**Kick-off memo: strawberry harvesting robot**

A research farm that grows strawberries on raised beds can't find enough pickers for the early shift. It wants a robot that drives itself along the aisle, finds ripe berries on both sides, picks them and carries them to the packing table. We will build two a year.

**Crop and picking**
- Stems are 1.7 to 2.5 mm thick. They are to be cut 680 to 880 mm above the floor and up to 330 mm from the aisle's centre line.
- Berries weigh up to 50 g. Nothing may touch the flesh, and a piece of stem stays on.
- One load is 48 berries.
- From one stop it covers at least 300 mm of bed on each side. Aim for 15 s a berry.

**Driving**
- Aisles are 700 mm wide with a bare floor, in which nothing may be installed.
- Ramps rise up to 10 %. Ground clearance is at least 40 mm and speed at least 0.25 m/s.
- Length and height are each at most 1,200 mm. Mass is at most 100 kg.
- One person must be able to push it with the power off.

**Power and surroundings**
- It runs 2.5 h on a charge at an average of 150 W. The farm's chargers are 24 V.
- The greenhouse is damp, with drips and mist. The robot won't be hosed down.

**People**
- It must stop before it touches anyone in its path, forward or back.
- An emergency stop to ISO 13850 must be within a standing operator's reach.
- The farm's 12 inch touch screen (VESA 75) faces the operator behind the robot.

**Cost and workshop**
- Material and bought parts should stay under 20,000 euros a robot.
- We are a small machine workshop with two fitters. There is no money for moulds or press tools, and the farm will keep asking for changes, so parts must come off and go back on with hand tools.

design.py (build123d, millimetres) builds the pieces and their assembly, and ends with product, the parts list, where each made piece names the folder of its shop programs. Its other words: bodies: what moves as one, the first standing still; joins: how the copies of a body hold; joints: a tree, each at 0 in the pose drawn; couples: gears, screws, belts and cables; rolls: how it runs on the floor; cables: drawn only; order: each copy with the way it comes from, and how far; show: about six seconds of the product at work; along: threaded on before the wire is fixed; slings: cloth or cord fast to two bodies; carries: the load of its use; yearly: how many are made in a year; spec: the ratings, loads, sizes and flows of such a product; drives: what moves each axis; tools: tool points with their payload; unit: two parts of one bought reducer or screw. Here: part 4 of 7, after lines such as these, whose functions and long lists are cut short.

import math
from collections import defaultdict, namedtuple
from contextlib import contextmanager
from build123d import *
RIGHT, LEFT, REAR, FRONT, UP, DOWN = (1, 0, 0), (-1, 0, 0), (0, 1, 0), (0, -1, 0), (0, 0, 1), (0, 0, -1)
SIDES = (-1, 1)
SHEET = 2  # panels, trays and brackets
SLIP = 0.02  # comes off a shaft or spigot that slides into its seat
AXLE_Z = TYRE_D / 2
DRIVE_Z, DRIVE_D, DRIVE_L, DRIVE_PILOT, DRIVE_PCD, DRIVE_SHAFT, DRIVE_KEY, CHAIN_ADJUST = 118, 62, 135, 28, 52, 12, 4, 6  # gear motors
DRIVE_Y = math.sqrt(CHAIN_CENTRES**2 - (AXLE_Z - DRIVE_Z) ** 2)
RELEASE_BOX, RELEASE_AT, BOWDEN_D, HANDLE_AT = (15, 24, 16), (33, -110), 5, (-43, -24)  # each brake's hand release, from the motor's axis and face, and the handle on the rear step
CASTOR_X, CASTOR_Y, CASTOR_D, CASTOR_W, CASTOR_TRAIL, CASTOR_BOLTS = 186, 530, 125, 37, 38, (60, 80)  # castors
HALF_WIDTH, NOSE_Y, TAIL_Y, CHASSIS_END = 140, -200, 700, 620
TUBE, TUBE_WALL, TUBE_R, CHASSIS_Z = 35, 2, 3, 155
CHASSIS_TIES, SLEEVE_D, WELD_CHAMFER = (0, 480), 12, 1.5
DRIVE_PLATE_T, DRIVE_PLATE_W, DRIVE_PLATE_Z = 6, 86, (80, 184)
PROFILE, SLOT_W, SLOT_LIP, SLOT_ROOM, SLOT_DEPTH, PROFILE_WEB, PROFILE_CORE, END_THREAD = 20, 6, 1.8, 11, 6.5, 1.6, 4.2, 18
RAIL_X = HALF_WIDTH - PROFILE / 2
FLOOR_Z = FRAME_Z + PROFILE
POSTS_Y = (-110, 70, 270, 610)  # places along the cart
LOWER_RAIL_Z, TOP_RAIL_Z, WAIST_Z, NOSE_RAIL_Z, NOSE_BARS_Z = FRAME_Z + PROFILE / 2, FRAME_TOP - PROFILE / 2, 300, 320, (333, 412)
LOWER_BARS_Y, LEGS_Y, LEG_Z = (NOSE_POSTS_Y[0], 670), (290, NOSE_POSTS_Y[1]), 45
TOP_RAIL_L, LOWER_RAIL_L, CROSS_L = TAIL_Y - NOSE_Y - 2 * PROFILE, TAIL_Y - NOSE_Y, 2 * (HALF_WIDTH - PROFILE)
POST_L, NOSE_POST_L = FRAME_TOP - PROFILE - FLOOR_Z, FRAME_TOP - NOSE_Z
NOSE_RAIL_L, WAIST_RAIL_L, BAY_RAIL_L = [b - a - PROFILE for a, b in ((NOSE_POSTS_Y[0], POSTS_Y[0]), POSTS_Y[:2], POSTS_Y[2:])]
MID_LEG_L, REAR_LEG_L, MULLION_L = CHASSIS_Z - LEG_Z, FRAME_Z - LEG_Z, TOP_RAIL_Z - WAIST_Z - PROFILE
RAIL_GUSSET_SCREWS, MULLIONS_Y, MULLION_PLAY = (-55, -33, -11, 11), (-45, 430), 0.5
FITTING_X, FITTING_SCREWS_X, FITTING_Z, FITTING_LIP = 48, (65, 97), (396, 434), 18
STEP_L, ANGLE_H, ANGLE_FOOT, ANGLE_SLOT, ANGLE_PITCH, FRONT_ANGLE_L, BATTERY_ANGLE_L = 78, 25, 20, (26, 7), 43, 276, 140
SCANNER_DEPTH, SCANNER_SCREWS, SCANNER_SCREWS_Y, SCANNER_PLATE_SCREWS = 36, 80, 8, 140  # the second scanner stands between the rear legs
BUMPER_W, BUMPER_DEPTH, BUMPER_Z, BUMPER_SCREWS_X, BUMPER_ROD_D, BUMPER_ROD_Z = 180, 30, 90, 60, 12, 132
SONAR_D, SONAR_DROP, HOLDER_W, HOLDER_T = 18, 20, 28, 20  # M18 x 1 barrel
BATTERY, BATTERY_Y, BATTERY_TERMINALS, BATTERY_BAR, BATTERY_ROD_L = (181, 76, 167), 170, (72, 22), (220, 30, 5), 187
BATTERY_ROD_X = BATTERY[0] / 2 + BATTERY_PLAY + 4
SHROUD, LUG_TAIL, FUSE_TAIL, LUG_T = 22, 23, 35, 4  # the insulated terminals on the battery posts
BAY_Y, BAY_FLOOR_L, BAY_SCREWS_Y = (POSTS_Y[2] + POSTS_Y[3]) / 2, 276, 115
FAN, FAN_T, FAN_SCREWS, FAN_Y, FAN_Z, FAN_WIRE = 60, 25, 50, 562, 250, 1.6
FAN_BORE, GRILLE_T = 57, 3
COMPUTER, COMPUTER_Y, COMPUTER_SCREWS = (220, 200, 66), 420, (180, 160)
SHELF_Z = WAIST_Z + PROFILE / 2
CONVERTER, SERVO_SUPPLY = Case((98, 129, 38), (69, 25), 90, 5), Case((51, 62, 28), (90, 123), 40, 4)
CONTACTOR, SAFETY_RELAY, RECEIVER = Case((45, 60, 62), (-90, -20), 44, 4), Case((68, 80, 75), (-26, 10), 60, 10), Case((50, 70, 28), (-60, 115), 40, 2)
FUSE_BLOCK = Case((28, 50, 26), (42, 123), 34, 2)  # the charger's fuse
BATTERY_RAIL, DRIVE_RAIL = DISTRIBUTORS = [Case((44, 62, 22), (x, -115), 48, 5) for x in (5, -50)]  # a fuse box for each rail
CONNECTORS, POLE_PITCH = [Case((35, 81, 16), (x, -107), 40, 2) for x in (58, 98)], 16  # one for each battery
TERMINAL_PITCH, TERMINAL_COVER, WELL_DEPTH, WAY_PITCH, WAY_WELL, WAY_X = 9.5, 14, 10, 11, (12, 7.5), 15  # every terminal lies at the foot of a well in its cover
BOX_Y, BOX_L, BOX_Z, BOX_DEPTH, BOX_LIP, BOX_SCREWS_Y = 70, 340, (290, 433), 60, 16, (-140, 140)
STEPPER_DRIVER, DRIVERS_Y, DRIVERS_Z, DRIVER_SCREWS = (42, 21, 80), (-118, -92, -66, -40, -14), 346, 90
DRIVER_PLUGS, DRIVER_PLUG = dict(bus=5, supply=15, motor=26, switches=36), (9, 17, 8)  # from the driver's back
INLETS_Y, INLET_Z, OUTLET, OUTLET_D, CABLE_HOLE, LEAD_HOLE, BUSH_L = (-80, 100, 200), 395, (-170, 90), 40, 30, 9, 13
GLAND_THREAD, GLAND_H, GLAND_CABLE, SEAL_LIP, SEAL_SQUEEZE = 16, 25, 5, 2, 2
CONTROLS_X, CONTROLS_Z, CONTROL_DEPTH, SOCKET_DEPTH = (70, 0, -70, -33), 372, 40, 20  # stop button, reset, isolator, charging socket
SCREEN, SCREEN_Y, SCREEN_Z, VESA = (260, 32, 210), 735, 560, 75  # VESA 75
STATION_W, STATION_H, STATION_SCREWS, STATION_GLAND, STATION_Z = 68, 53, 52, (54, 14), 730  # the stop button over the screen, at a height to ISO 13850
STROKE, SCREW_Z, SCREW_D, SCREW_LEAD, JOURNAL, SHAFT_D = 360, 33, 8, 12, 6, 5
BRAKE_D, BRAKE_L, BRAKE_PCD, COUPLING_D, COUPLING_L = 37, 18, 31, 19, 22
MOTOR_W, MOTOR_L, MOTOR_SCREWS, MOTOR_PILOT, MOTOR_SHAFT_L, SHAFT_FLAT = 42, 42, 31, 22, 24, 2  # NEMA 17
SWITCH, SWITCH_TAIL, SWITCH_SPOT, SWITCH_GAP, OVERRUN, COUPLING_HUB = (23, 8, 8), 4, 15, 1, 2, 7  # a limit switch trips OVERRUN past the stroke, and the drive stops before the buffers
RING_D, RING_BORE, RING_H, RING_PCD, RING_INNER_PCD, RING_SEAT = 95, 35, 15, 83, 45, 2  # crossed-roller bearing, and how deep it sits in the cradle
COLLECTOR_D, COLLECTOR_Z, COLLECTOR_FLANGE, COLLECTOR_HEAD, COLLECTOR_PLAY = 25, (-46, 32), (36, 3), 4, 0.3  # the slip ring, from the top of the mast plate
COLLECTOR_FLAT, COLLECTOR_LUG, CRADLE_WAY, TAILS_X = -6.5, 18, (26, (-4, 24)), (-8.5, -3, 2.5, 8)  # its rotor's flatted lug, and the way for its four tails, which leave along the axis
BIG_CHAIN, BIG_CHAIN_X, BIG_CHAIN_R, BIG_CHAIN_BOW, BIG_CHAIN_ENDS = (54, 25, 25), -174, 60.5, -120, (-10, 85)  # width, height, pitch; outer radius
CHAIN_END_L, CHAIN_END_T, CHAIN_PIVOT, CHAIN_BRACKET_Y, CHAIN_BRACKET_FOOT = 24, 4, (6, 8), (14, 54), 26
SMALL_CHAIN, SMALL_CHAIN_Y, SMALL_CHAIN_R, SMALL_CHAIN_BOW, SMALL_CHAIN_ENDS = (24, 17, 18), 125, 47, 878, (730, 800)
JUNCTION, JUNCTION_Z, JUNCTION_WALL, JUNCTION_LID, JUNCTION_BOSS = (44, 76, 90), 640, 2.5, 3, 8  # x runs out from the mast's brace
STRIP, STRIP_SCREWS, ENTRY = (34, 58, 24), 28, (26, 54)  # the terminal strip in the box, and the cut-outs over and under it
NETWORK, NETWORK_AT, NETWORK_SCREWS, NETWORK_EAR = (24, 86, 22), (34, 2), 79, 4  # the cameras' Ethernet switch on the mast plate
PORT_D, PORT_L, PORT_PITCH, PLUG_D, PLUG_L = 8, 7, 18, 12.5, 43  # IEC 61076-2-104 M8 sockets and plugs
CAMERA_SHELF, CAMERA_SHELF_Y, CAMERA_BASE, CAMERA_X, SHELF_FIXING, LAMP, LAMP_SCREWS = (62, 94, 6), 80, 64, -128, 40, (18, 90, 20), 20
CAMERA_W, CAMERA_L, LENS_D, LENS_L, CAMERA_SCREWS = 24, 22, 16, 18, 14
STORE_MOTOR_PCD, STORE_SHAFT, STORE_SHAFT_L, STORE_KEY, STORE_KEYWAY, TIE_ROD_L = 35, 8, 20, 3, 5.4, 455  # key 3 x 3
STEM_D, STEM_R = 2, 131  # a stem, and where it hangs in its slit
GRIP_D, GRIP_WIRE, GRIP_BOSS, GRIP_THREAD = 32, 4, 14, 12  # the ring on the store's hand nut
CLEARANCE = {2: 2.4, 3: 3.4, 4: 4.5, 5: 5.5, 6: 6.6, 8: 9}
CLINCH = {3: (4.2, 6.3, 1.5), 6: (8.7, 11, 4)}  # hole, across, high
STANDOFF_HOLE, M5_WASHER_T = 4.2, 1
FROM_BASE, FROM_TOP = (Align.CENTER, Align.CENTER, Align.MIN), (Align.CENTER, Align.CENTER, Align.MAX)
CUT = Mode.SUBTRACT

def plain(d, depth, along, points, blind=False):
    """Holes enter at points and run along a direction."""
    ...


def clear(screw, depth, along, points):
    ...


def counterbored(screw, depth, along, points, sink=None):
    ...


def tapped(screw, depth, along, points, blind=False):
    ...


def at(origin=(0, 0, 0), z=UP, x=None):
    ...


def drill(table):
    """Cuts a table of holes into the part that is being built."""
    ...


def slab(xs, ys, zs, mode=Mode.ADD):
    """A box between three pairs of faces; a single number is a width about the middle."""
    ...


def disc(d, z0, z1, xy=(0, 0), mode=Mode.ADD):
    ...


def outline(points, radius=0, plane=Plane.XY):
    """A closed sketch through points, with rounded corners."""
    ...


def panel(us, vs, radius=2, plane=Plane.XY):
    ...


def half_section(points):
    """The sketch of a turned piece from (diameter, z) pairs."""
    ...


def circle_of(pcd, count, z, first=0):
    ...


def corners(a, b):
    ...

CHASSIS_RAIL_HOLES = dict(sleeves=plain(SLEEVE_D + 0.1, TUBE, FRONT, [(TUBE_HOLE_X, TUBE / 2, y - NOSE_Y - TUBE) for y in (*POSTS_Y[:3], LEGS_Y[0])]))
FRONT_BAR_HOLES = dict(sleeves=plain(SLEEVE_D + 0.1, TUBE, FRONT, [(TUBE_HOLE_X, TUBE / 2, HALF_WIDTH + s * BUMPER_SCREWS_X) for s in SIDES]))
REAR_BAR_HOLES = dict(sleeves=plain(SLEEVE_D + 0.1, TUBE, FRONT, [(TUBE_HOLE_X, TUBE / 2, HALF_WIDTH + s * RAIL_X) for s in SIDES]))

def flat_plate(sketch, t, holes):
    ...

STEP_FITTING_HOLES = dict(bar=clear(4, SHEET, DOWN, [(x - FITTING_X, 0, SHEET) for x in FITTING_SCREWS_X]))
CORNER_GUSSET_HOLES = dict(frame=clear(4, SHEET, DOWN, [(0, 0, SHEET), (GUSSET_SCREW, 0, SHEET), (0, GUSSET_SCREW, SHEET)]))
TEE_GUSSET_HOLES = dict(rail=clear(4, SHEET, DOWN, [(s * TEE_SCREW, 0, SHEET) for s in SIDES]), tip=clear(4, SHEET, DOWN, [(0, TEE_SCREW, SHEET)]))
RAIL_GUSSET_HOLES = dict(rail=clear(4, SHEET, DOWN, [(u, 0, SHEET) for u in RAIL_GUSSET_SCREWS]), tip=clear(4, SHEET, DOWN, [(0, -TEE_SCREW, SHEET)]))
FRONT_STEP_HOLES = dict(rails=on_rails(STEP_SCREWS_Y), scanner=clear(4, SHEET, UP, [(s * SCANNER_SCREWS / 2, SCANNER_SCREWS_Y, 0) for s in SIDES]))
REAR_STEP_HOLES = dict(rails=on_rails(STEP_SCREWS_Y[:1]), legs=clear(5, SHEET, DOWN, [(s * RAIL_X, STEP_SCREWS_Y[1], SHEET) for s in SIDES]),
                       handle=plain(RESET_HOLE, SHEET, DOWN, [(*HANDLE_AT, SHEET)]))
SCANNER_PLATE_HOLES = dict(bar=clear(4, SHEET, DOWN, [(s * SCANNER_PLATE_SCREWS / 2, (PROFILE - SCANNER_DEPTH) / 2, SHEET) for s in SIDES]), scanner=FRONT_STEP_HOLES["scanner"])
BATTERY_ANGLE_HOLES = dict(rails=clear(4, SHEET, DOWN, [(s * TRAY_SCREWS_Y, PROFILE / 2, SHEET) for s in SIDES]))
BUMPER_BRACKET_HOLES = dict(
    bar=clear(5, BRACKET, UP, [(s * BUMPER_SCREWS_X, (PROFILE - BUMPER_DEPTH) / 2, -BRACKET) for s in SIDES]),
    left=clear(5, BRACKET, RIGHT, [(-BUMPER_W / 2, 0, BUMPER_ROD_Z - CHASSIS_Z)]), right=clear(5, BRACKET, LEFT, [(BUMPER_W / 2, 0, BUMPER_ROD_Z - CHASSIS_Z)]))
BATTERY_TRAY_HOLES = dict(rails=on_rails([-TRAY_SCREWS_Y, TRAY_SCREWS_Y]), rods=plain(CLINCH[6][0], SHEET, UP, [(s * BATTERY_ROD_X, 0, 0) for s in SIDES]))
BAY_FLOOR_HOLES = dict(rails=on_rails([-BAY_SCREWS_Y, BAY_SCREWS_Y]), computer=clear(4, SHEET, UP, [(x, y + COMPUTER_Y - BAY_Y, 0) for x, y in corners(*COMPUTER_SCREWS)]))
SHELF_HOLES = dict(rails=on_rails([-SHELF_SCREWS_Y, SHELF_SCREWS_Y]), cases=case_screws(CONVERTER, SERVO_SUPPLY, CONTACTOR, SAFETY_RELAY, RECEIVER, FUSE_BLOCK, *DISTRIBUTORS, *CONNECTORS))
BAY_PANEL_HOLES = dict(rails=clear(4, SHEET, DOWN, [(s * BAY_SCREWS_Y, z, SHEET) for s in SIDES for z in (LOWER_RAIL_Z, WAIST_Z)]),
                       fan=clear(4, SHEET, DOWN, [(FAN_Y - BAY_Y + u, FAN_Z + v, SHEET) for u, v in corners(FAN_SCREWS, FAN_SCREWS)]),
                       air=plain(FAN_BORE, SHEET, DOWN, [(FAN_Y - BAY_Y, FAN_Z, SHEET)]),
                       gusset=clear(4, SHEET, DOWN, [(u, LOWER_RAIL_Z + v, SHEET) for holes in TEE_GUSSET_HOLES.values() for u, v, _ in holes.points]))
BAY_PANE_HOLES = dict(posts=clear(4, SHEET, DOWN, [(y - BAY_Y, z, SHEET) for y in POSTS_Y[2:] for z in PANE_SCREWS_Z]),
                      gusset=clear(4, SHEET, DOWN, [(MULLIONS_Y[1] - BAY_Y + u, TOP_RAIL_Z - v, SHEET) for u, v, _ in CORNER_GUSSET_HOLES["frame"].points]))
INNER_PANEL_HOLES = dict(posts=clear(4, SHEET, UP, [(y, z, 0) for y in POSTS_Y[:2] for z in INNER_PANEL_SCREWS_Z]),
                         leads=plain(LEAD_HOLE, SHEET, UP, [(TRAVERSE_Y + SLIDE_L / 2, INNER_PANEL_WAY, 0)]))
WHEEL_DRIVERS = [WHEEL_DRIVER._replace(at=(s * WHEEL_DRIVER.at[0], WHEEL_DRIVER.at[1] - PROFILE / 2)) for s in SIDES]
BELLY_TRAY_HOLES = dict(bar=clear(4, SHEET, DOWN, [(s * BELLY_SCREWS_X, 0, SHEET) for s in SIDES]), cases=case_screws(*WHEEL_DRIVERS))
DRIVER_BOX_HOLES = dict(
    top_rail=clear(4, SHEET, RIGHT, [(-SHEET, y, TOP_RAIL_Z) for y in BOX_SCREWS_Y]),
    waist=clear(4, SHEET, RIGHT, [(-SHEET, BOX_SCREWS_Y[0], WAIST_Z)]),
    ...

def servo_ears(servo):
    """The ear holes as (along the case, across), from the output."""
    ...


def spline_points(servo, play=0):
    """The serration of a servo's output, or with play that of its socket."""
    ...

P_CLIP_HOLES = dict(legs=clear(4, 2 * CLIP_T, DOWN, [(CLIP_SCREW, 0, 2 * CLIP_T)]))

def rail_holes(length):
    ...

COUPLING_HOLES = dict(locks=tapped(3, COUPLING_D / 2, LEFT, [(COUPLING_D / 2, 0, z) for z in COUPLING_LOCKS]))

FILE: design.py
STEPPER_HOLES = dict(face=tapped(3, 4.5, DOWN, [(x, y, 0) for x, y in corners(MOTOR_SCREWS, MOTOR_SCREWS)]))

def stepper_can(z0, z1):
    """End caps and a stator with deeper chamfers."""
    for corner, low, high in ((3, z1 - 7, z1), (6, z0, z1), (3, z0, z0 + 12)):
        half = MOTOR_W / 2
        octagon = [(i * a, j * b) for i, j in ((1, 1), (-1, 1), (-1, -1), (1, -1)) for a, b in [(half, half - corner), (half - corner, half)][::i * j]]
        extrude(outline(octagon, plane=Plane.XY.offset(low)), high - low)


def make_stepper():
    """The encoder is in the rear cap; the socket faces -y."""
    with BuildPart() as motor:
        stepper_can(-MOTOR_L, 0)
        disc(MOTOR_PILOT - SLIP, 0, 2)
        slab(18, (-MOTOR_W / 2 - 5, 0), (1 - MOTOR_L, 9 - MOTOR_L))
        disc(SHAFT_D + 0.1, -8, 2, mode=CUT)
        disc(22.2, -28.1, -7.9, mode=CUT)
        drill(STEPPER_HOLES)
    return motor.part


def make_stepper_rotor():
    with BuildPart() as rotor:
        disc(22, -28, -8)
        disc(SHAFT_D, -8, MOTOR_SHAFT_L)
        slab((SHAFT_FLAT, SHAFT_D), SHAFT_D, (6, MOTOR_SHAFT_L), CUT)
    return rotor.part


STORE_MOTOR_HOLES = dict(face=tapped(3, 6, DOWN, circle_of(STORE_MOTOR_PCD, 4, 0, 45)))
STORE_MOTOR_L = 36 + MOTOR_L


def make_store_motor():
    with BuildPart() as motor:
        disc(MOTOR_W, MOTOR_L - STORE_MOTOR_L, 0)
        stepper_can(-STORE_MOTOR_L, MOTOR_L - STORE_MOTOR_L)
        disc(MOTOR_PILOT, 0, 2)
        disc(STORE_SHAFT + 0.1, -8, 2, mode=CUT)
        drill(STORE_MOTOR_HOLES)
    return motor.part


def make_store_shaft():
    """With its key."""
    with BuildPart() as shaft:
        disc(STORE_SHAFT - SLIP, -7.9, STORE_SHAFT_L)
        slab((0, STORE_KEYWAY - 0.2), STORE_KEY - SLIP, (STORE_SHAFT_L - 11, STORE_SHAFT_L - 1))
    return shaft.part


OUTER_RING_HOLES = dict(screws=counterbored(4, RING_H, DOWN, circle_of(RING_PCD, 8, RING_H)))
INNER_RING_HOLES = dict(screws=tapped(4, RING_H, DOWN, circle_of(RING_INNER_PCD, 8, RING_H)))


def roller_ring(points, holes):
    with BuildPart() as part:
        revolve(half_section(points), Axis.Z)
        drill(holes)
    return part.part


def race(d):
    """The rollers' track as a ridge."""
    return [(d, 0), (d, RING_H / 2 - 3), (d + 6, RING_H / 2), (d, RING_H / 2 + 3), (d, RING_H)]


def make_swivel_outer_ring():
    return roller_ring([*race(63.1), (RING_D - SLIP, RING_H), (RING_D - SLIP, 0)], OUTER_RING_HOLES)


def make_swivel_inner_ring():
    return roller_ring([*race(63), (RING_BORE, RING_H), (RING_BORE, 0)], INNER_RING_HOLES)


SLIP_RING_HOLES = dict(ears=clear(3, COLLECTOR_FLANGE[1], DOWN, circle_of(RING_INNER_PCD, 2, COLLECTOR_FLANGE[1], 90)))


def make_slip_ring():
    """The case hangs by its flange, which lies on z = 0."""
    with BuildPart() as case:
        with BuildSketch():
            Circle(COLLECTOR_FLANGE[0] / 2)
            SlotCenterToCenter(RING_INNER_PCD, 10, rotation=90)
        extrude(amount=COLLECTOR_FLANGE[1])
        disc(COLLECTOR_D, *COLLECTOR_Z)
        disc(8.1, COLLECTOR_Z[0], COLLECTOR_Z[0] + 10, mode=CUT)
        drill(SLIP_RING_HOLES)
    return case.part


def make_slip_ring_rotor():
    """Its tails leave the underside of its head, within the case's diameter; the lug stands in the cradle's slot, with its flat against the web."""
    with BuildPart() as rotor:
        disc(COLLECTOR_D, COLLECTOR_Z[0] - COLLECTOR_LUG, COLLECTOR_Z[0] - 0.5)
        chamfer(rotor.edges().group_by(Axis.Z)[0], 1)
        slab(COLLECTOR_D, (COLLECTOR_FLAT, COLLECTOR_D), (COLLECTOR_Z[0] - COLLECTOR_LUG, COLLECTOR_Z[0] - COLLECTOR_HEAD), CUT)
        disc(8, COLLECTOR_Z[0] - 1, COLLECTOR_Z[0] + 9.9)
    return rotor.part


SWITCH_HOLES = dict(screw=clear(3, SWITCH[2], DOWN, [(0, 0, SWITCH[2])]))


def make_limit_switch():
    """It senses sideways, SWITCH_SPOT along x from its screw."""
    with BuildPart() as switch:
        slab((-SWITCH_TAIL, SWITCH[0] - SWITCH_TAIL), SWITCH[1], (0, SWITCH[2]))
        drill(SWITCH_HOLES)
    return switch.part


def cable_chain(size, radius, runs):
    """A bow about the x axis toward -y; the runs, (lower, upper), go from it toward +y and end in eyes."""
    width, high, pitch = size
    middle, (pivot_d, pivot_y) = radius - high / 2, CHAIN_PIVOT
    with BuildSketch(Plane.YZ) as band:
        with BuildLine():
            for r in (radius - 1, radius - high + 1):
                ThreePointArc((0, -r), (-r, 0), (0, r))
            for s, run in zip(SIDES, runs):
                Polyline((0, s * (radius - 1)), (run + 2 * pivot_y, s * (radius - 1)), (run + 2 * pivot_y, s * (radius - high + 1)), (0, s * (radius - high + 1)))
        make_face()
        with Locations(*[(run + pivot_y, s * middle) for s, run in zip(SIDES, runs)]):
            Circle(pivot_d / 2 + 0.05, mode=CUT)
    bow = round(math.pi * middle / pitch)
    links = [Location((0, y, s * middle), (90 - s * 90, 0, 0)) for s, run in zip(SIDES, runs) for y in range(pitch // 2, int(run) - pitch // 3, pitch)]
    links += [Rot(180 * (k + 0.5) / bow, 0, 0) * Pos(0, 0, middle) for k in range(bow)]
    with BuildPart() as chain:
        for s in SIDES:
            extrude(Pos(s * (width / 2 - 0.6), 0, 0) * band.sketch, 2.4, dir=(-s, 0, 0))
        with Locations(*links):
            Box(width, 0.62 * pitch, high)
            Box(width - 6, pitch, high - 5, mode=CUT)
    return chain.part


def chain_end_holes(screws):
    return dict(base=tapped(3, CHAIN_END_T, UP, [(x, y, 0) for x, y in screws]))


def chain_end(size, screws):
    """The mounting bracket of a cable chain, on z = 0; its pivots go into the eyes of the last link."""
    width, high, _ = size
    with BuildPart() as end:
        slab(width - 6.1, (0, CHAIN_END_L), (0, high - 1))
        with Locations((0, CHAIN_PIVOT[1], high / 2)):
            Cylinder(CHAIN_PIVOT[0] / 2, width - 1, rotation=(0, 90, 0))
        slab(width - 10, (0, CHAIN_END_L), (CHAIN_END_T, high), CUT)
        drill(chain_end_holes(screws))
    return end.part


BIG_CHAIN_RUNS, SMALL_CHAIN_RUNS = [end - BIG_CHAIN_BOW for end in BIG_CHAIN_ENDS], [SMALL_CHAIN_BOW - end for end in SMALL_CHAIN_ENDS]


def make_traverse_chain():
    return cable_chain(BIG_CHAIN, BIG_CHAIN_R, BIG_CHAIN_RUNS)


def make_lift_chain():
    return cable_chain(SMALL_CHAIN, SMALL_CHAIN_R, SMALL_CHAIN_RUNS)


def ear_holes(servo):
    return dict(ears=clear(servo.screw, servo.ear_t, UP, [(x, y, 0) for x, y in servo_ears(servo)]))


def servo_case(servo):
    """The underside of its ears lies on z = 0; the long end is toward +x."""
    middle = servo.length / 2 - servo.axis
    with BuildPart() as case:
        slab((-servo.axis, servo.length - servo.axis), servo.width, (-servo.down, servo.up))
        slab((middle - servo.ears / 2, middle + servo.ears / 2), servo.width - 2, (0, servo.ear_t))
        disc(servo.collar, 0, servo.up + servo.collar_h)
        disc(servo.spline + 0.1, servo.up - 4, servo.up + servo.collar_h, mode=CUT)
        drill(ear_holes(servo))
    return case.part


def horn_hole(servo):
    return dict(screw=tapped(servo.horn_screw, 5, DOWN, [(0, 0, servo.up + servo.collar_h + servo.spline_h)]))


def servo_output(servo):
    with BuildPart() as output:
        disc(servo.spline, servo.up - 3.9, servo.up + servo.collar_h)
        extrude(outline(spline_points(servo), plane=Plane.XY.offset(servo.up + servo.collar_h)), servo.spline_h)
        drill(horn_hole(servo))
    return output.part


CAMERA_HOLES = dict(base=tapped(3, 5, UP, [(-CAMERA_L / 2, s * CAMERA_SCREWS / 2, 0) for s in SIDES]))


def make_camera():
    """It stands on z = 0 with its back on x = 0 and looks toward -x."""
    with BuildPart() as camera:
        extrude(panel(CAMERA_W, (0, CAMERA_W), 2, Plane.YZ), -CAMERA_L)
        drill(CAMERA_HOLES)
    return camera.part


def make_lens():
    with BuildPart() as lens:
        revolve(half_section([(0, 0), (LENS_D - 2, 0), (LENS_D - 2, 4), (LENS_D, 4), (LENS_D, LENS_L), (LENS_D - 3, LENS_L), (LENS_D - 6, LENS_L - 2), (0, LENS_L - 1)]), Axis.Z)
    return lens.part


LAMP_HOLES = dict(top=tapped(3, 5, DOWN, [(0, s * LAMP_SCREWS / 2, 0) for s in SIDES]))


def make_lamp():
    with BuildPart() as lamp:
        slab(LAMP[0], LAMP[1], (-LAMP[2], 0))
        slab((-LAMP[0], 1 - LAMP[0] / 2), LAMP[1] - 8, (3 - LAMP[2], -3), CUT)
        drill(LAMP_HOLES)
    return lamp.part


SCANNER_HOLES = dict(base=tapped(4, 10, UP, [(s * SCANNER_SCREWS / 2, SCANNER_SCREWS_Y, 0) for s in SIDES]))
SCANNER_BASE_H = 38


def make_scanner_base():
    with BuildPart() as base:
        extrude(outline([(-55, 0), (55, 0), (55, 28), (35, SCANNER_BASE_H), (-35, SCANNER_BASE_H), (-55, 28)], 2, Plane.XZ), SCANNER_DEPTH / 2, both=True)
        drill(SCANNER_HOLES)
    return base.part


def make_scanner_head():
    with BuildPart() as head:
        extrude(panel(42, 34, 4, Plane.XY.offset(SCANNER_BASE_H)), 30)
    return head.part


SONAR_L, SONAR_NUT_H = 50, 4


def make_sonar():
    """Its face is at z = 0."""
    with BuildPart() as sonar:
        disc(SONAR_D, -SONAR_L, 0)
        disc(SONAR_D - 4, -1, 0, mode=CUT)
    return sonar.part


BATTERY_POST_D, BATTERY_POST_H = 14, 6
BATTERY_HOLES = dict(posts=tapped(5, 10, DOWN, [(s * BATTERY_TERMINALS[0], -BATTERY_TERMINALS[1], BATTERY[2] + BATTERY_POST_H) for s in SIDES]))
SHROUD_HOLES = dict(post=counterbored(5, SHROUD, DOWN, [(0, 0, SHROUD)], SHROUD - BATTERY_POST_H - LUG_T))


def make_battery():
    with BuildPart() as battery:
        extrude(panel(*BATTERY[:2], 3), BATTERY[2] - 18)
        chamfer(battery.edges().group_by(Axis.Z)[0], 2)
        extrude(panel(BATTERY[0] - 4, BATTERY[1] - 4, 3, Plane.XY.offset(2)), BATTERY[2] - 2)
        for s in SIDES:
            disc(BATTERY_POST_D, BATTERY[2], BATTERY[2] + BATTERY_POST_H, (s * BATTERY_TERMINALS[0], -BATTERY_TERMINALS[1]))
        drill(BATTERY_HOLES)
    return battery.part


def shrouded_terminal(tail):
    """Its skirt goes down over the post, and its screw lies deep in a well; the lead leaves the top of the tail, which points to +x."""
    with BuildPart() as terminal:
        extrude(panel((-SHROUD / 2, tail), SHROUD, 4), SHROUD)
        disc(BATTERY_POST_D + 1, 0, BATTERY_POST_H, mode=CUT)
        drill(SHROUD_HOLES)
    return terminal.part


def base_holes(case):
    return dict(base=tapped(3, 8, UP, [(0, s * case.pitch / 2, 0) for s in SIDES]))


def terminal_pitch(case):
    return min(TERMINAL_PITCH, (case.size[0] - 1) / case.terminals)


def terminals(case):
    """The floors of its terminals' wells."""
    return [((k - (case.terminals - 1) / 2) * terminal_pitch(case), (TERMINAL_COVER - case.size[1]) / 2, case.size[2] - WELL_DEPTH) for k in range(case.terminals)]


def cased(case):
    """A box that stands on z = 0. The cover along its front shuts its terminals in, and each lead goes down a well of its own."""
    width, length, high = case.size
    with BuildPart() as box:
        slab(width, length, (0, high))
        slab(width, (TERMINAL_COVER - length / 2, TERMINAL_COVER + 1 - length / 2), (high - 1, high), CUT)
        with Locations(*terminals(case)):
            Cylinder((terminal_pitch(case) - 1) / 2, WELL_DEPTH, align=FROM_BASE, mode=CUT)
        drill(base_holes(case))
    return box.part


LID_POSTS = corners(JUNCTION[1] - JUNCTION_BOSS, JUNCTION[2] - JUNCTION_BOSS)
JUNCTION_HOLES = dict(lid=tapped(3, 8, LEFT, [(JUNCTION[0], y, z) for y, z in LID_POSTS]), brace=clear(3, JUNCTION_WALL, RIGHT, [(0, s * STRIP_SCREWS / 2, 0) for s in SIDES]))
JUNCTION_LID_HOLES = dict(box=clear(3, JUNCTION_LID, LEFT, [(JUNCTION[0] + JUNCTION_LID, y, z) for y, z in LID_POSTS]))
STRIP_HOLES = dict(brace=counterbored(3, STRIP[0], LEFT, [(JUNCTION_WALL + STRIP[0], s * STRIP_SCREWS / 2, 0) for s in SIDES], STRIP[0] - 10))


def entry_outline(grow):
    return panel(tuple((JUNCTION[0] + s * (ENTRY[0] + grow)) / 2 for s in SIDES), ENTRY[1] + grow, 5 + grow / 2)


def make_junction_box():
    """Its back lies on x = 0, and it has a cut-out in its top and its bottom."""
    with BuildPart() as box:
        extrude(panel(*JUNCTION[1:], JUNCTION_BOSS / 2 - 1, Plane.YZ), JUNCTION[0])
        with BuildSketch(Plane.YZ.offset(JUNCTION_WALL)) as room:
            Rectangle(JUNCTION[1] - 2 * JUNCTION_WALL, JUNCTION[2] - 2 * JUNCTION_WALL)
            with Locations(*LID_POSTS):
                Rectangle(JUNCTION_BOSS, JUNCTION_BOSS, mode=CUT)
        extrude(room.sketch, JUNCTION[0], mode=CUT)
        extrude(entry_outline(0), JUNCTION[2], both=True, mode=CUT)
        drill(JUNCTION_HOLES)
    return box.part


def make_junction_lid():
    return flat_plate(panel(*JUNCTION[1:], JUNCTION_BOSS / 2 - 1, Plane.YZ.offset(JUNCTION[0])), JUNCTION_LID, JUNCTION_LID_HOLES)


def entry_plate(ways):
    """It is pressed into the box's wall between its two lips, and grips each cable in a hole of its own."""
    with BuildPart() as plate:
        extrude(entry_outline(SEAL_SQUEEZE / 2), JUNCTION_WALL)
        for z in (-SEAL_LIP, JUNCTION_WALL):
            extrude(Pos(0, 0, z) * entry_outline(2 * SEAL_LIP), SEAL_LIP)
        for x, y, d in ways.values():
            disc(d, -SEAL_LIP, JUNCTION_WALL + SEAL_LIP, (x, y), CUT)
    return plate.part


def make_terminal_strip():
    """Three tiers of spring terminals, with a row of coded plugs above and below; its screws hold the box too."""
    with BuildPart() as strip:
        slab((JUNCTION_WALL, JUNCTION_WALL + STRIP[0]), *STRIP[1:])
        with Locations(*[(JUNCTION_WALL + STRIP[0], 0, s * STRIP[2] / 4) for s in SIDES]):
            Box(2, STRIP[1], 1, mode=CUT)
        drill(STRIP_HOLES)
    return strip.part


PORTS = [(0, (k - 1.5) * PORT_PITCH, NETWORK[2]) for k in range(4)]
NETWORK_HOLES = dict(ears=clear(3, NETWORK_EAR, DOWN, [(0, s * NETWORK_SCREWS / 2, NETWORK_EAR) for s in SIDES]))


def make_ethernet_switch():
    """The first port is the uplink; the other three feed the cameras."""
    with BuildPart() as switch:
        extrude(panel(*NETWORK[:2], 3), NETWORK_EAR)
        extrude(panel(NETWORK[0], len(PORTS) * PORT_PITCH - 1, 3), NETWORK[2])
        with Locations(*PORTS):
            Cylinder(PORT_D / 2, PORT_L, align=FROM_BASE)
        drill(NETWORK_HOLES)
    return switch.part


def make_network_plug():
    """Its coupling nut is screwed down to z = 0, and its cable leaves the top."""
    with BuildPart() as plug:
        revolve(half_section([(PORT_D, 0), (PLUG_D, 0), (PLUG_D, 11), (10, 12), (10, 30), (6, PLUG_L), (0, PLUG_L), (0, PORT_L + 1), (PORT_D, PORT_L + 1)]), Axis.Z)
    return plug.part


def way_y(k):
    return ((BATTERY_RAIL.terminals - 1) / 2 - k) * WAY_PITCH


def make_distributor():
    """Each way has a plus and a minus terminal, in wells under the lid. The first feeds the two buses; each of the others takes its plus through a fuse."""
    width, length, high = BATTERY_RAIL.size
    with BuildPart() as block:
        slab(width, length, (0, high - WELL_DEPTH))
        with BuildSketch(Plane.XY.offset(high - WELL_DEPTH)):
            RectangleRounded(width - 1, length - 1, 3)
            with Locations(*[(s * (WAY_X - 1.5), way_y(k)) for k in range(BATTERY_RAIL.terminals) for s in SIDES]):
                SlotOverall(*WAY_WELL, mode=CUT)
        extrude(amount=WELL_DEPTH)
        drill(base_holes(BATTERY_RAIL))
    return block.part


def make_battery_connector():
    """The rear half is screwed down; the front half, with its two grips, belongs to the battery's leads."""
    width, length, high = CONNECTORS[0].size
    with BuildPart() as connector:
        extrude(panel(width, length, 2), high)
        slab(width, (-length / 4 - 5, -length / 4 - 4), (high - 1, high), CUT)
        with Locations(*[(s * width / 2, 8 - length / 2, high / 2) for s in SIDES]):
            Box(3, 8, high, mode=CUT)
        drill(base_holes(CONNECTORS[0]))
    return connector.part


STEPPER_DRIVER_HOLES = dict(feet=clear(3, 2, DOWN, [(s * DRIVER_SCREWS / 2, 0, 2) for s in SIDES]))


def make_stepper_driver():
    """It stands on its back, with its four plugs on the end toward +x, which is its top in the box."""
    deep, width, length = STEPPER_DRIVER
    with BuildPart() as driver:
        slab(DRIVER_SCREWS + 8, width, (0, 2))
        slab((-length / 2, length / 2 - DRIVER_PLUG[2]), width, (0, deep))
        for z in DRIVER_PLUGS.values():
            slab((0, length / 2), DRIVER_PLUG[1], (z - DRIVER_PLUG[0] / 2, z + DRIVER_PLUG[0] / 2))
        drill(STEPPER_DRIVER_HOLES)
    return driver.part


COMPUTER_HOLES = dict(base=tapped(4, 8, UP, [(x, y, 0) for x, y in corners(*COMPUTER_SCREWS)]))


def make_computer():
    with BuildPart() as computer:
        slab(COMPUTER[0], COMPUTER[1], (0, COMPUTER[2]))
        with Locations((0, 0, COMPUTER[2])):
            with GridLocations(14, 1, 15, 1):
                Box(8, COMPUTER[1], 20, mode=CUT)
        drill(COMPUTER_HOLES)
    return computer.part


FAN_HOLES = dict(corners=plain(4.3, FAN_T, DOWN, [(x, y, 0) for x, y in corners(FAN_SCREWS, FAN_SCREWS)]))


def make_fan():
    with BuildPart() as fan:
        extrude(panel(FAN, FAN, 4), -FAN_T)
        disc(FAN_BORE, -FAN_T, 0, mode=CUT)
        disc(26, -FAN_T, -2)
        with Locations((0, 0, 1 - FAN_T)):
            with PolarLocations(FAN / 3, 4):
                Box(FAN / 3 - 2, 3, 2)
        with Locations((0, 0, 2 - FAN_T / 2)):
            with PolarLocations(19, 7):
                Box(16, 15, 1, rotation=(40, 0, 0))
        drill(FAN_HOLES)
    return fan.part


def make_fan_guard():
    """Three wire rings on two cross wires, with an eye at each corner."""
    with BuildPart() as guard:
        with BuildSketch():
            for r in (27, 19, 11):
                Circle(r + FAN_WIRE / 2)
                Circle(r - FAN_WIRE / 2, mode=CUT)
            for turn in (45, -45):
                Rectangle(FAN_SCREWS * math.sqrt(2), FAN_WIRE, rotation=turn)
            with GridLocations(FAN_SCREWS, FAN_SCREWS, 2, 2):
                Circle(4)
                Circle(CLEARANCE[4] / 2, mode=CUT)
        extrude(amount=FAN_WIRE)
    return guard.part


def make_fan_grille():
    """A moulded square with a hub, two rings and four spokes."""
    with BuildPart() as grille:
        with BuildSketch():
            add(panel(FAN, FAN, 4))
            for r in (28, 21.5, 15):
                Circle(r, mode=CUT)
                Circle(r - 4.5)
            with PolarLocations(0, 2, 45, 180):
                Rectangle(FAN, 2.5)
            with GridLocations(FAN_SCREWS, FAN_SCREWS, 2, 2):
                Circle(CLEARANCE[4] / 2, mode=CUT)
        extrude(amount=GRILLE_T)
    return grille.part


SCREEN_HOLES = dict(vesa=tapped(4, 11, REAR, [(x, 0, z) for x, z in corners(VESA, VESA)]))


def make_screen():
    """Its back lies on y = 0; the display faces the operator behind the cart."""
    with BuildPart() as screen:
        extrude(panel(SCREEN[0], SCREEN[2], 5, Plane.XZ), -SCREEN[1])
        slab(SCREEN[0] - 24, (SCREEN[1] - 2, SCREEN[1]), SCREEN[2] - 30, CUT)
        drill(SCREEN_HOLES)
    return screen.part


def panel_device(barrel, collar, rise, depth=CONTROL_DEPTH):
    """A collar on the panel's face at z = 0, and a threaded barrel with the contacts behind."""
    with BuildPart() as device:
        disc(collar, 0, rise)
        disc(barrel, -depth, 0)
    return device.part


def make_stop_head():
    with BuildPart() as head:
        revolve(half_section([(0, 11), (20, 11), (20, 20), (40, 24), (40, 31), (34, 36), (18, 39), (0, 39)]), Axis.Z)
    return head.part


STATION_HOLES = dict(stand=counterbored(4, STATION_H, DOWN, [(s * STATION_SCREWS / 2, s * STATION_SCREWS / 2, STATION_H) for s in SIDES], STATION_H - 7))


def make_stop_station():
    """Its back lies on z = 0, the button's collar stands on its lid, and its gland points to +x."""
    with BuildPart() as station:
        extrude(panel(STATION_W, STATION_W, 5), STATION_H)
        disc(30, STATION_H, STATION_H + 11)
        with Locations(at((0, 0, STATION_GLAND[1]), RIGHT)):
            Cylinder(11, STATION_GLAND[0], align=FROM_BASE)
        drill(STATION_HOLES)
    return station.part


def make_isolator_knob():
    with BuildPart() as knob:
        disc(26, 11, 16)
        extrude(panel(9, 40, 3, Plane.XY.offset(14)), 16)
    return knob.part


def make_release_handle():
    """It is pulled up and turned a quarter to latch."""
    with BuildPart() as handle:
        disc(8, 6, 30)
        extrude(panel(50, 14, 6, Plane.XY.offset(26)), 12)
    return handle.part


def make_eye_nut():
    """A finger ring of thin wire, which clamps the store's stack. It is no lifting eye: the robot is lifted by its chassis."""
    with BuildPart() as nut:
        disc(GRIP_BOSS, 0, GRIP_THREAD + GRIP_WIRE)
        with Locations((0, 0, GRIP_THREAD + 1 + GRIP_D / 2)):
            Torus((GRIP_D - GRIP_WIRE) / 2, GRIP_WIRE / 2, rotation=(0, 90, 0))
        disc(8, 0, GRIP_THREAD, mode=CUT)
    return nut.part


def make_berry():
    """It hangs by its stem, which passes z = 0."""
    with BuildPart() as berry:
        with BuildSketch(Plane.XZ):
            with BuildLine():
                ThreePointArc((STEM_D / 2, -15), (13, -16), (17, -26))
                ThreePointArc((17, -26), (13, -38), (5, -49))
                ThreePointArc((5, -49), (2.7, -50.5), (0, -51))
                Polyline((0, -51), (0, 25), (STEM_D / 2, 25), (STEM_D / 2, -15))
            make_face()
        revolve(axis=Axis.Z)
    return berry.part


# ---------------------------------------------------------------- Fitting: where each copy stands, what it moves with, and when it goes in
# Screws that go into metal without a lock nut get medium threadlocker, except those on the panes

places, bodies, joins, open_groups, fasteners = defaultdict(list), defaultdict(list), [], [[]], {}
STANDARD = {"Cap screw": "ISO4762", "Button screw": "ISO7380", "Flat screw": "ISO10642", "Set screw": "ISO4026", "Hex bolt": "ISO4017"}
HERE = Location()


def way(place, direction):
    """A direction of a sub-assembly as it lies in the product."""
    return [round(v, 6) for v in (place * Pos(*direction)).position - place.position]


def spot(place, point=(0, 0, 0)):
    return [round(v, 4) for v in (place * Pos(*point)).position]


def register(name, place, body):
    places[name].append(place)
    bodies[body].append(f"{name}-{len(places[name])}")
    return bodies[body][-1]


def step(names, come, travel, **how):
    open_groups[-1].append({"put": names, **(how or {"from": list(come), "travel": travel})})


def fit(name, place, body="frame", come=UP, travel=40, **how):
    """One copy, or a list of copies that don't touch, in one step."""
    names = [register(name, p, body) for p in (place if isinstance(place, list) else [place])]
    step(names, come, travel, **how)
    return names if isinstance(place, list) else names[0]


def fit_unit(place, parts, come=UP, travel=40):
    """The parts of a bought unit, as (name, body) or (name, body, place in the unit)."""
    names = [register(name, place * (own[0] if own else HERE), body) for name, body, *own in parts]
    step(names, come, travel)
    return names


@contextmanager
def built_aside(name, come=UP, travel=60, **how):
    open_groups.append([])
    yield
    steps = open_groups.pop()
    open_groups[-1].append({"group": name, "steps": steps})
    step(["@" + name], come, travel, **how)


def join(how, first, *others):
    joins.extend([first, other, how] for other in others)


def fastener(kind, d, length):
    name = f"{kind} M{d}x{length}"
    fasteners[name] = f"{STANDARD[kind]} M{d}x{length}"
    return name


def screw(kind, length, place, holes, body="frame", only=slice(None), over=0, **how):
    """A screw in each of the holes of the piece at place; over: what else lies under its head."""
    out = -Vector(holes.along)
    seats = [place * at(Vector(point) + out * (over - holes.sink), out) for point in holes.points[only]]
    return fit(fastener(kind, holes.screw, length), seats, body, way(place, out), length + holes.sink + 1, **how)


def set_screw(length, place, holes, tip, body, which=0, travel=30):
    """Its tip stops at that distance from the mouth of its hole."""
    seat = place * at(Vector(holes.points[which]) + Vector(holes.along) * (tip - length), -Vector(holes.along))
    return fit(fastener("Set screw", holes.screw, length), seat, body, way(seat, UP), travel)


def dowels(size, place, holes, holder, body, sunk=None):
    """They are pressed into those holes of the holder, by half their length or so far."""
    name, out = "Dowel {}x{}".format(*size), -Vector(holes.along)
    fasteners[name] = name.replace("Dowel", "ISO2338")
    seats = [place * at(Vector(point) - out * (sunk or size[1] / 2), out) for point in holes.points]
    join("press", holder, *fit(name, seats, body, way(place, out), size[1] + 1))


def lock_nuts(place, holes, body="frame", beyond=0):
    """On the screws of those holes, at their far end or so much beyond it."""
    seats = [place * at(Vector(point) + Vector(holes.along) * (holes.depth + beyond), holes.along) for point in holes.points]
    fit(f"Lock nut M{holes.screw}", seats, body, way(place, holes.along), 15)


def lock_coupling(place, body):
    for k in range(2):
        set_screw(6, place, COUPLING_HOLES["locks"], COUPLING_D / 2 - SHAFT_FLAT, body, k)


def p_clip(place, length, body):
    fit("P-clip", place, body, way(place, UP), 15)
    screw("Button screw", length, place, P_CLIP_HOLES["legs"], body)


def slot_nuts(place, holes, slot, travel, only=slice(None), gap=0):
    """Nuts for those holes slide along their slots, from the end that slot points to."""
    along = Vector(way(place, holes.along))
    seats = [at(Vector(spot(place, point)) + along * (holes.depth + gap + SLOT_LIP), -along, slot) for point in holes.points[only]]
    return fit(f"Slot nut M{holes.screw}", seats, "frame", slot, travel)


def bearing(name, place, inner, outer, come, travel=30):
    return fit_unit(place, [(f"Bearing {name} inner", inner), (f"Bearing {name} outer", outer)], come, travel)


def stepper(place, body, rotor_body, socket=0):
    fit_unit(place, [("Stepper", body, Rot(0, 0, socket)), ("Stepper rotor", rotor_body)], way(place, DOWN), MOTOR_SHAFT_L + 2)


def limit_switch(place, body):
    fit("Limit switch", place, body, way(place, UP))
    screw("Cap screw", 12, place, SWITCH_HOLES["screw"], body)


def guide(name, length, size, place, offset, fixed, moving):
    """A rail is screwed down, and its block slides on from the end."""
    rail = fit(name, place, fixed, way(place, UP))
    screw("Cap screw", 10, place, rail_holes(length)["screws"], fixed)
    return rail, fit(name.replace("rail", "block"), place * Pos(0, offset, 0), moving, way(place, FRONT), length / 2 + offset + size.length)


def sonar(place, t):
    """Through a wall t thick whose outside lies on the place's z = 0, between its two nuts."""
    fit("Sonar", place * Pos(0, 0, SONAR_NUT_H + 5), come=way(place, UP), travel=SONAR_L)
    fit("Sonar nut", place, come=way(place, UP), travel=12)
    fit("Sonar nut", place * Pos(0, 0, -t - SONAR_NUT_H), come=way(place, DOWN), travel=SONAR_L - t - 5)


def control(place, t, body, head, nut):
    fit_unit(place, [(body, "frame")] + [(head, "frame")] * bool(head), way(place, UP), CONTROL_DEPTH + 5)
    fit(nut, place * Pos(0, 0, -t - 5), come=way(place, DOWN), travel=CONTROL_DEPTH + 2)


def sleeved(name, place, holes):
    tube = fit(name, place)
    join("weld", tube, *fit("Chassis sleeve", [place * at(point, FRONT) for point in holes["sleeves"].points]))
    return tube


def fit_chassis():
    middle, beside = CHASSIS_Z + TUBE / 2, HALF_WIDTH - TUBE / 2
    bars = [sleeved("Front bar", at((HALF_WIDTH, NOSE_Y + TUBE / 2, middle), LEFT, FRONT), FRONT_BAR_HOLES)]
    rails = [sleeved("Chassis rail", at((s * beside, NOSE_Y + TUBE, middle), REAR, (s, 0, 0)), CHASSIS_RAIL_HOLES) for s in SIDES]
    bars.append(sleeved("Rear bar", at((-HALF_WIDTH, CHASSIS_END - TUBE / 2, middle), RIGHT, REAR), REAR_BAR_HOLES))
    ties = fit("Chassis tie", [at((HALF_WIDTH - TUBE, y, middle), LEFT, REAR) for y in CHASSIS_TIES])
    for s, rail in zip(SIDES, rails):
        block = fit("Axle block", at((s * (HALF_WIDTH - TUBE), 0, AXLE_Z), (s, 0, 0), REAR), come=DOWN)
        plate = fit("Drive plate", at((s * HALF_WIDTH + DRIVE_PLATE_T * (s - 1) / 2, DRIVE_Y, DRIVE_Z), RIGHT, REAR), come=(s, 0, 0))
        outrigger = fit("Castor plate", Location((s * CASTOR_X, CASTOR_Y, CHASSIS_Z), 90 - 90 * s), come=DOWN)
        join("weld", rail, *bars, *ties, block, plate, outrigger)
    for bar, y in zip(bars, (NOSE_Y + TUBE / 2, CHASSIS_END - TUBE / 2)):
        for s in SIDES:
            join("weld", bar, fit("Tube cap", at((s * HALF_WIDTH, y, middle), (s, 0, 0), REAR), come=(s, 0, 0), travel=10))


def lengthwise(x, y, z):
    """A profile that runs to the rear, its y downward."""
    return at((x, y, z), REAR, RIGHT)


def crosswise(y, z):
    return at((-CROSS_L / 2, y, z), RIGHT, REAR)


def frame_screw(point, out, length=35, kind="Button screw", bare=True):
    """On a bare profile, a large washer bridges the slot."""
    if bare:
        fit("Large washer M5", at(point, out), come=out, travel=5)
    return fit(fastener(kind, 5, length), at(point, out) * Pos(0, 0, M5_WASHER_T * bare), come=out, travel=length + 1)


def bar_screws(y, z, over=0):
    for s in SIDES:
        frame_screw((s * (HALF_WIDTH + over), y, z), (s, 0, 0), bare=not over)


FRONT_STEP, REAR_STEP = Pos(0, NOSE_Y + STEP_L / 2, FLOOR_Z), Pos(0, TAIL_Y - STEP_L / 2, FLOOR_Z)
BATTERY_TRAY, BAY_FLOOR, SHELF = Pos(0, BATTERY_Y, FLOOR_Z), Pos(0, BAY_Y, FLOOR_Z), Pos(0, BAY_Y, SHELF_Z)
BELLY_TRAY, DRIVER_BOX = Pos(0, LEGS_Y[0], LEG_Z + PROFILE), Pos(-HALF_WIDTH, BOX_Y, 0)
FRONT_PANEL, REAR_PANEL = at((0, NOSE_Y, 0), FRONT, RIGHT), at((0, TAIL_Y, 0), REAR, LEFT)
BAY_PANELS = [at((HALF_WIDTH * s + SHEET * (s - 1) / 2, BAY_Y, 0), RIGHT, REAR) for s in SIDES]
STEP_FITTINGS = [at((s * FITTING_X, NOSE_Y, LOWER_RAIL_Z), FRONT, (s, 0, 0)) for s in SIDES]
BUMPER = Pos(0, NOSE_Y + BUMPER_DEPTH / 2, CHASSIS_Z)
POST_GUSSETS, BAY_GUSSETS = [[at((s * x, y, LOWER_RAIL_Z), (s, 0, 0), (0, s, 0)) for s in SIDES] for x, y in ((HALF_WIDTH, POSTS_Y[0]), (HALF_WIDTH + SHEET, BAY_Y))]
CORNER_GUSSET, RAIL_GUSSET = at((HALF_WIDTH, POSTS_Y[0], TOP_RAIL_Z), RIGHT, DOWN), at((HALF_WIDTH, POSTS_Y[1], TOP_RAIL_Z), RIGHT, REAR)
PANE_GUSSETS = [at((s * (HALF_WIDTH + SHEET), MULLIONS_Y[1], TOP_RAIL_Z), (s, 0, 0), DOWN if s > 0 else REAR) for s in SIDES]
INNER_PANEL = at((HALF_WIDTH - PROFILE - SHEET, 0, 0), RIGHT, REAR)
SCANNER_PLATE, HANDLE = Location((0, TAIL_Y - SCANNER_DEPTH / 2, LEG_Z + PROFILE), 180), REAR_STEP * Pos(*HANDLE_AT, SHEET)
DRIVE_MOTORS = [at((s * HALF_WIDTH, DRIVE_Y, DRIVE_Z), (s, 0, 0), UP) for s in SIDES]


def gusset_nuts(place, holes, slot, travel, *which, gap=0):
    """One after the other into the same slot."""
    for k in which:
        slot_nuts(place, holes, slot, travel, slice(k, k + 1), gap)


def from_outside(holes, side):
    """A flat side panel serves both sides; on the left its screws enter from its underside."""
    return holes if side > 0 else holes._replace(along=UP, points=[(x, y, 0) for x, y, _ in holes.points])


def scanner(place, holes):
    fit_unit(place * Pos(0, 0, SHEET), [("Scanner base", "frame"), ("Scanner head", "frame")])
    screw("Button screw", 10, place, holes)


def mullion(x, y):
    fit("Mullion", Pos(x, y, SHELF_Z))
    frame_screw((x, y, WAIST_Z - PROFILE / 2), DOWN)

def fit_frame():
    with built_aside("floor frame"):
        rails = [lengthwise(s * RAIL_X, NOSE_Y, LOWER_RAIL_Z) for s in SIDES]
        fit("Lower rail", rails)
        for place, holes in ((FRONT_STEP, FRONT_STEP_HOLES), (BATTERY_TRAY, BATTERY_TRAY_HOLES), (BAY_FLOOR, BAY_FLOOR_HOLES), (REAR_STEP, REAR_STEP_HOLES))[::-1]:
            for k in range(len(holes["rails"].points) // 2)[::-1]:
                slot_nuts(place, holes["rails"], FRONT, place.position.Y - NOSE_Y + 130, slice(k, None, len(holes["rails"].points) // 2))
        for s, place, post_gusset, bay_gusset in zip(SIDES, BAY_PANELS, POST_GUSSETS, BAY_GUSSETS):
            gusset_nuts(post_gusset, TEE_GUSSET_HOLES["rail"], FRONT, 140, *(1, 0)[::s])
            slot_nuts(place, from_outside(BAY_PANEL_HOLES["rails"], s), REAR, 400, slice(1))
            gusset_nuts(bay_gusset, TEE_GUSSET_HOLES["rail"], REAR, 310, *(0, 1)[::s], gap=SHEET)
            slot_nuts(place, from_outside(BAY_PANEL_HOLES["rails"], s), REAR, 400, slice(2, 3))
        with built_aside("front member"):
            fit("Cross member", crosswise(LOWER_BARS_Y[0], LOWER_RAIL_Z))
            for s, place in zip(SIDES, STEP_FITTINGS):
                for k in range(2):
                    slot_nuts(place, STEP_FITTING_HOLES["bar"], (s, 0, 0), 70, slice(k, k + 1))
                slot_nuts(BUMPER, BUMPER_BRACKET_HOLES["bar"], (s, 0, 0), 70, slice((s + 1) // 2, (s + 3) // 2), TUBE)
        fit("Cross member", crosswise(LOWER_BARS_Y[1], LOWER_RAIL_Z))
        for y in LOWER_BARS_Y:
            bar_screws(y, LOWER_RAIL_Z)
    with built_aside("mid legs", DOWN):
        fit("Cross member", crosswise(LEGS_Y[0], LEG_Z + PROFILE / 2))
        for k, s in enumerate(SIDES):
            slot_nuts(BELLY_TRAY, BELLY_TRAY_HOLES["bar"], (s, 0, 0), 50, slice(k, k + 1))
        fit("Mid leg", [Pos(s * RAIL_X, LEGS_Y[0], LEG_Z) for s in SIDES])
        bar_screws(LEGS_Y[0], LEG_Z + PROFILE / 2)
        fit("Belly tray", BELLY_TRAY)
        screw("Button screw", 8, BELLY_TRAY, BELLY_TRAY_HOLES["bar"])
        fit("Wheel driver", [BELLY_TRAY * Location((*case.at, SHEET), 180) for case in WHEEL_DRIVERS])
        screw("Button screw", 8, BELLY_TRAY, BELLY_TRAY_HOLES["cases"])
    for s in SIDES:
        frame_screw((s * RAIL_X, LEGS_Y[0], FLOOR_Z), UP, 70, "Cap screw")
    with built_aside("rear legs", DOWN):
        fit("Cross member", crosswise(LEGS_Y[1], LEG_Z + PROFILE / 2))
        for k, s in enumerate(SIDES):
            slot_nuts(SCANNER_PLATE, SCANNER_PLATE_HOLES["bar"], (-s, 0, 0), 60, slice(k, k + 1))
        fit("Rear leg", [Pos(s * RAIL_X, LEGS_Y[1], LEG_Z) for s in SIDES])
        bar_screws(LEGS_Y[1], LEG_Z + PROFILE / 2)
        with built_aside("rear scanner"):
            fit("Scanner plate", SCANNER_PLATE)
            scanner(SCANNER_PLATE, SCANNER_PLATE_HOLES["scanner"])
        screw("Button screw", 8, SCANNER_PLATE, SCANNER_PLATE_HOLES["bar"])
    fit("Rear step", REAR_STEP)
    screw("Button screw", 35, REAR_STEP, REAR_STEP_HOLES["legs"])
    screw("Button screw", 8, REAR_STEP, REAR_STEP_HOLES["rails"])
    control(HANDLE, SHEET, "Brake release", "Release handle", "Panel nut M16")


def fit_sides():
    half = PROFILE / 2
    for s, side in zip(SIDES, ("left", "right")):
        x = s * RAIL_X
        with built_aside(side + " front side"):
            fit("Post", Pos(x, POSTS_Y[0], FLOOR_Z))
            fit("Nose rail", lengthwise(x, NOSE_Y + PROFILE, NOSE_RAIL_Z), come=FRONT)
            frame_screw((x, POSTS_Y[0] + half, NOSE_RAIL_Z), REAR)
            fit("Waist rail", lengthwise(x, POSTS_Y[0] + half, WAIST_Z), come=REAR)
            if s < 0:
                slot_nuts(DRIVER_BOX, DRIVER_BOX_HOLES["waist"], REAR, WAIST_RAIL_L)
            fit("Post", Pos(x, POSTS_Y[1], FLOOR_Z), come=REAR)
            frame_screw((x, POSTS_Y[0] - half, WAIST_Z), FRONT)
            frame_screw((x, POSTS_Y[1] + half, WAIST_Z), REAR)
            slot_nuts(POST_GUSSETS[s > 0], TEE_GUSSET_HOLES["tip"], DOWN, 40)
            mullion(x, MULLIONS_Y[0])
            if s > 0:
                gusset_nuts(CORNER_GUSSET, CORNER_GUSSET_HOLES["frame"], UP, 50, 1)
                slot_nuts(RAIL_GUSSET, RAIL_GUSSET_HOLES["tip"], UP, 50)
                for k in range(2):
                    slot_nuts(INNER_PANEL, INNER_PANEL_HOLES["posts"], UP, POST_L, slice(k, None, 2))
                with built_aside("inner panel", LEFT, 40):
                    sleeve = INNER_PANEL * Pos(*INNER_PANEL_HOLES["leads"].points[0][:2], (SHEET - BUSH_L) / 2)
                    join("press", fit("Inner panel", INNER_PANEL), fit("Lead bush", sleeve, come=LEFT, travel=BUSH_L))
                screw("Button screw", 8, INNER_PANEL, INNER_PANEL_HOLES["posts"])
        with built_aside(side + " rear side"):
            fit("Post", Pos(x, POSTS_Y[3], FLOOR_Z))
            fit("Nose rail", lengthwise(x, POSTS_Y[3] + half, NOSE_RAIL_Z), come=REAR)
            frame_screw((x, POSTS_Y[3] - half, NOSE_RAIL_Z), FRONT)
            fit("Bay rail", lengthwise(x, POSTS_Y[2] + half, WAIST_Z), come=FRONT)
            for k in (1, 0):
                slot_nuts(BAY_PANELS[s > 0], from_outside(BAY_PANEL_HOLES["rails"], s), FRONT, BAY_RAIL_L, slice(2 * k + 1, 2 * k + 2))
                slot_nuts(SHELF, SHELF_HOLES["rails"], FRONT, BAY_RAIL_L, slice(s + 1 + k, s + 2 + k))
            fit("Post", Pos(x, POSTS_Y[2], FLOOR_Z), come=FRONT)
            frame_screw((x, POSTS_Y[2] - half, WAIST_Z), FRONT)
            frame_screw((x, POSTS_Y[3] + half, WAIST_Z), REAR)
            mullion(x, MULLIONS_Y[1])
            gusset_nuts(PANE_GUSSETS[s > 0], CORNER_GUSSET_HOLES["frame"], UP, 50, 1 if s > 0 else 2, gap=SHEET)
            for k in range(2):
                slot_nuts(BAY_PANELS[s > 0], from_outside(BAY_PANE_HOLES["posts"], s), UP, MULLION_L, slice(k, None, 2))
        fit(fastener("Cap screw", 5, 70), [at((x, y, CHASSIS_Z), DOWN) for y in POSTS_Y], come=DOWN, travel=71)
    with built_aside("shelf", travel=MULLION_L + 5):
        fit("Shelf", SHELF)
        for name, *cases in (("Converter", CONVERTER), ("Servo supply", SERVO_SUPPLY), ("Contactor", CONTACTOR), ("Safety relay", SAFETY_RELAY), ("Radio receiver", RECEIVER),
                             ("Fuse block", FUSE_BLOCK), ("Distributor", *DISTRIBUTORS), ("Battery connector", *CONNECTORS)):
            fit(name, [SHELF * Pos(*case.at, SHEET) for case in cases])
        screw("Button screw", 8, SHELF, SHELF_HOLES["cases"])
    screw("Button screw", 8, SHELF, SHELF_HOLES["rails"])
    for s, place, post_gusset, bay_gusset in zip(SIDES, BAY_PANELS, POST_GUSSETS, BAY_GUSSETS):
        with built_aside(f"bay panel {s + 2}", (s, 0, 0)):
            fit("Bay panel", place)
            fan, holes = at((s * HALF_WIDTH, FAN_Y, FAN_Z), (s, 0, 0), REAR), from_outside(BAY_PANEL_HOLES["fan"], s)
            fit("Fan", fan, come=(-s, 0, 0))
            fit("Fan guard", fan * Pos(0, 0, -FAN_T - FAN_WIRE), come=(-s, 0, 0))
            fit("Fan grille", fan * Pos(0, 0, SHEET), come=(s, 0, 0))
            screw("Button screw", 40, place, holes, over=GRILLE_T)
            lock_nuts(place, holes, beyond=FAN_T + FAN_WIRE)
            fit("Tee gusset", bay_gusset, come=(s, 0, 0))
            screw("Button screw", 10, bay_gusset, TEE_GUSSET_HOLES["tip"])
            lock_nuts(bay_gusset, TEE_GUSSET_HOLES["tip"], beyond=SHEET)
        screw("Button screw", 8, place, from_outside(BAY_PANEL_HOLES["rails"], s))
        screw("Button screw", 10, bay_gusset, TEE_GUSSET_HOLES["rail"])
        fit("Tee gusset", post_gusset, come=(s, 0, 0))
        for holes in TEE_GUSSET_HOLES.values():
            screw("Button screw", 8, post_gusset, holes)
    fit("Top rail", [lengthwise(s * RAIL_X, NOSE_Y + PROFILE, TOP_RAIL_Z) for s in SIDES])
    for k in (1, 0):
        slot_nuts(DRIVER_BOX, DRIVER_BOX_HOLES["top_rail"], FRONT, 420, slice(k, k + 1))
    gusset_nuts(RAIL_GUSSET, RAIL_GUSSET_HOLES["rail"], FRONT, 280, 3, 2, 1, 0)
    gusset_nuts(CORNER_GUSSET, CORNER_GUSSET_HOLES["frame"], FRONT, 260, 2, 0)
    for s, place in zip(SIDES, PANE_GUSSETS):
        gusset_nuts(place, CORNER_GUSSET_HOLES["frame"], REAR, 270, 0, 2 if s > 0 else 1, gap=SHEET)
    for name, place, table in (("Rail gusset", RAIL_GUSSET, RAIL_GUSSET_HOLES), ("Corner gusset", CORNER_GUSSET, CORNER_GUSSET_HOLES)):
        fit(name, place, come=RIGHT)
        for holes in table.values():
            screw("Button screw", 8, place, holes)


def fit_panes():
    """They go on when the shelf is wired."""
    for s, place, gusset in zip(SIDES, BAY_PANELS, PANE_GUSSETS):
        fit("Bay pane", place, come=(s, 0, 0), travel=15)
        screw("Button screw", 8, place, from_outside(BAY_PANE_HOLES["posts"], s))
        fit("Corner gusset", gusset, come=(s, 0, 0), travel=15)
        screw("Button screw", 10, gusset, CORNER_GUSSET_HOLES["frame"])


def battery_angle(s):
    place = BATTERY_TRAY * Location((s * HALF_WIDTH, 0, SHEET), 90 * s)
    fit("Battery angle", place, path=[[0, 0, 90], [s * 60, 0, 0]])
    screw("Button screw", 10, place, BATTERY_ANGLE_HOLES["rails"], path=[[0, 0, 90], [s * 40, 0, 0]])


def battery_rod(s):
    fit("Battery rod", BATTERY_TRAY * Pos(s * BATTERY_ROD_X, 0, BATTERY_ROD_L - CLINCH[6][2]), path=[[0, 0, 8], [s * 60, 0, 0]])


BATTERIES = [BATTERY_TRAY * Location((0, s * BATTERY[1] / 2, SHEET), 90 + 90 * s) for s in SIDES]


def battery_terminal(battery, pole):
    """pole is 1 for plus and -1 for minus; the tail points to the battery's middle."""
    return battery * Location((pole * BATTERY_TERMINALS[0], -BATTERY_TERMINALS[1], BATTERY[2]), 90 + 90 * pole)
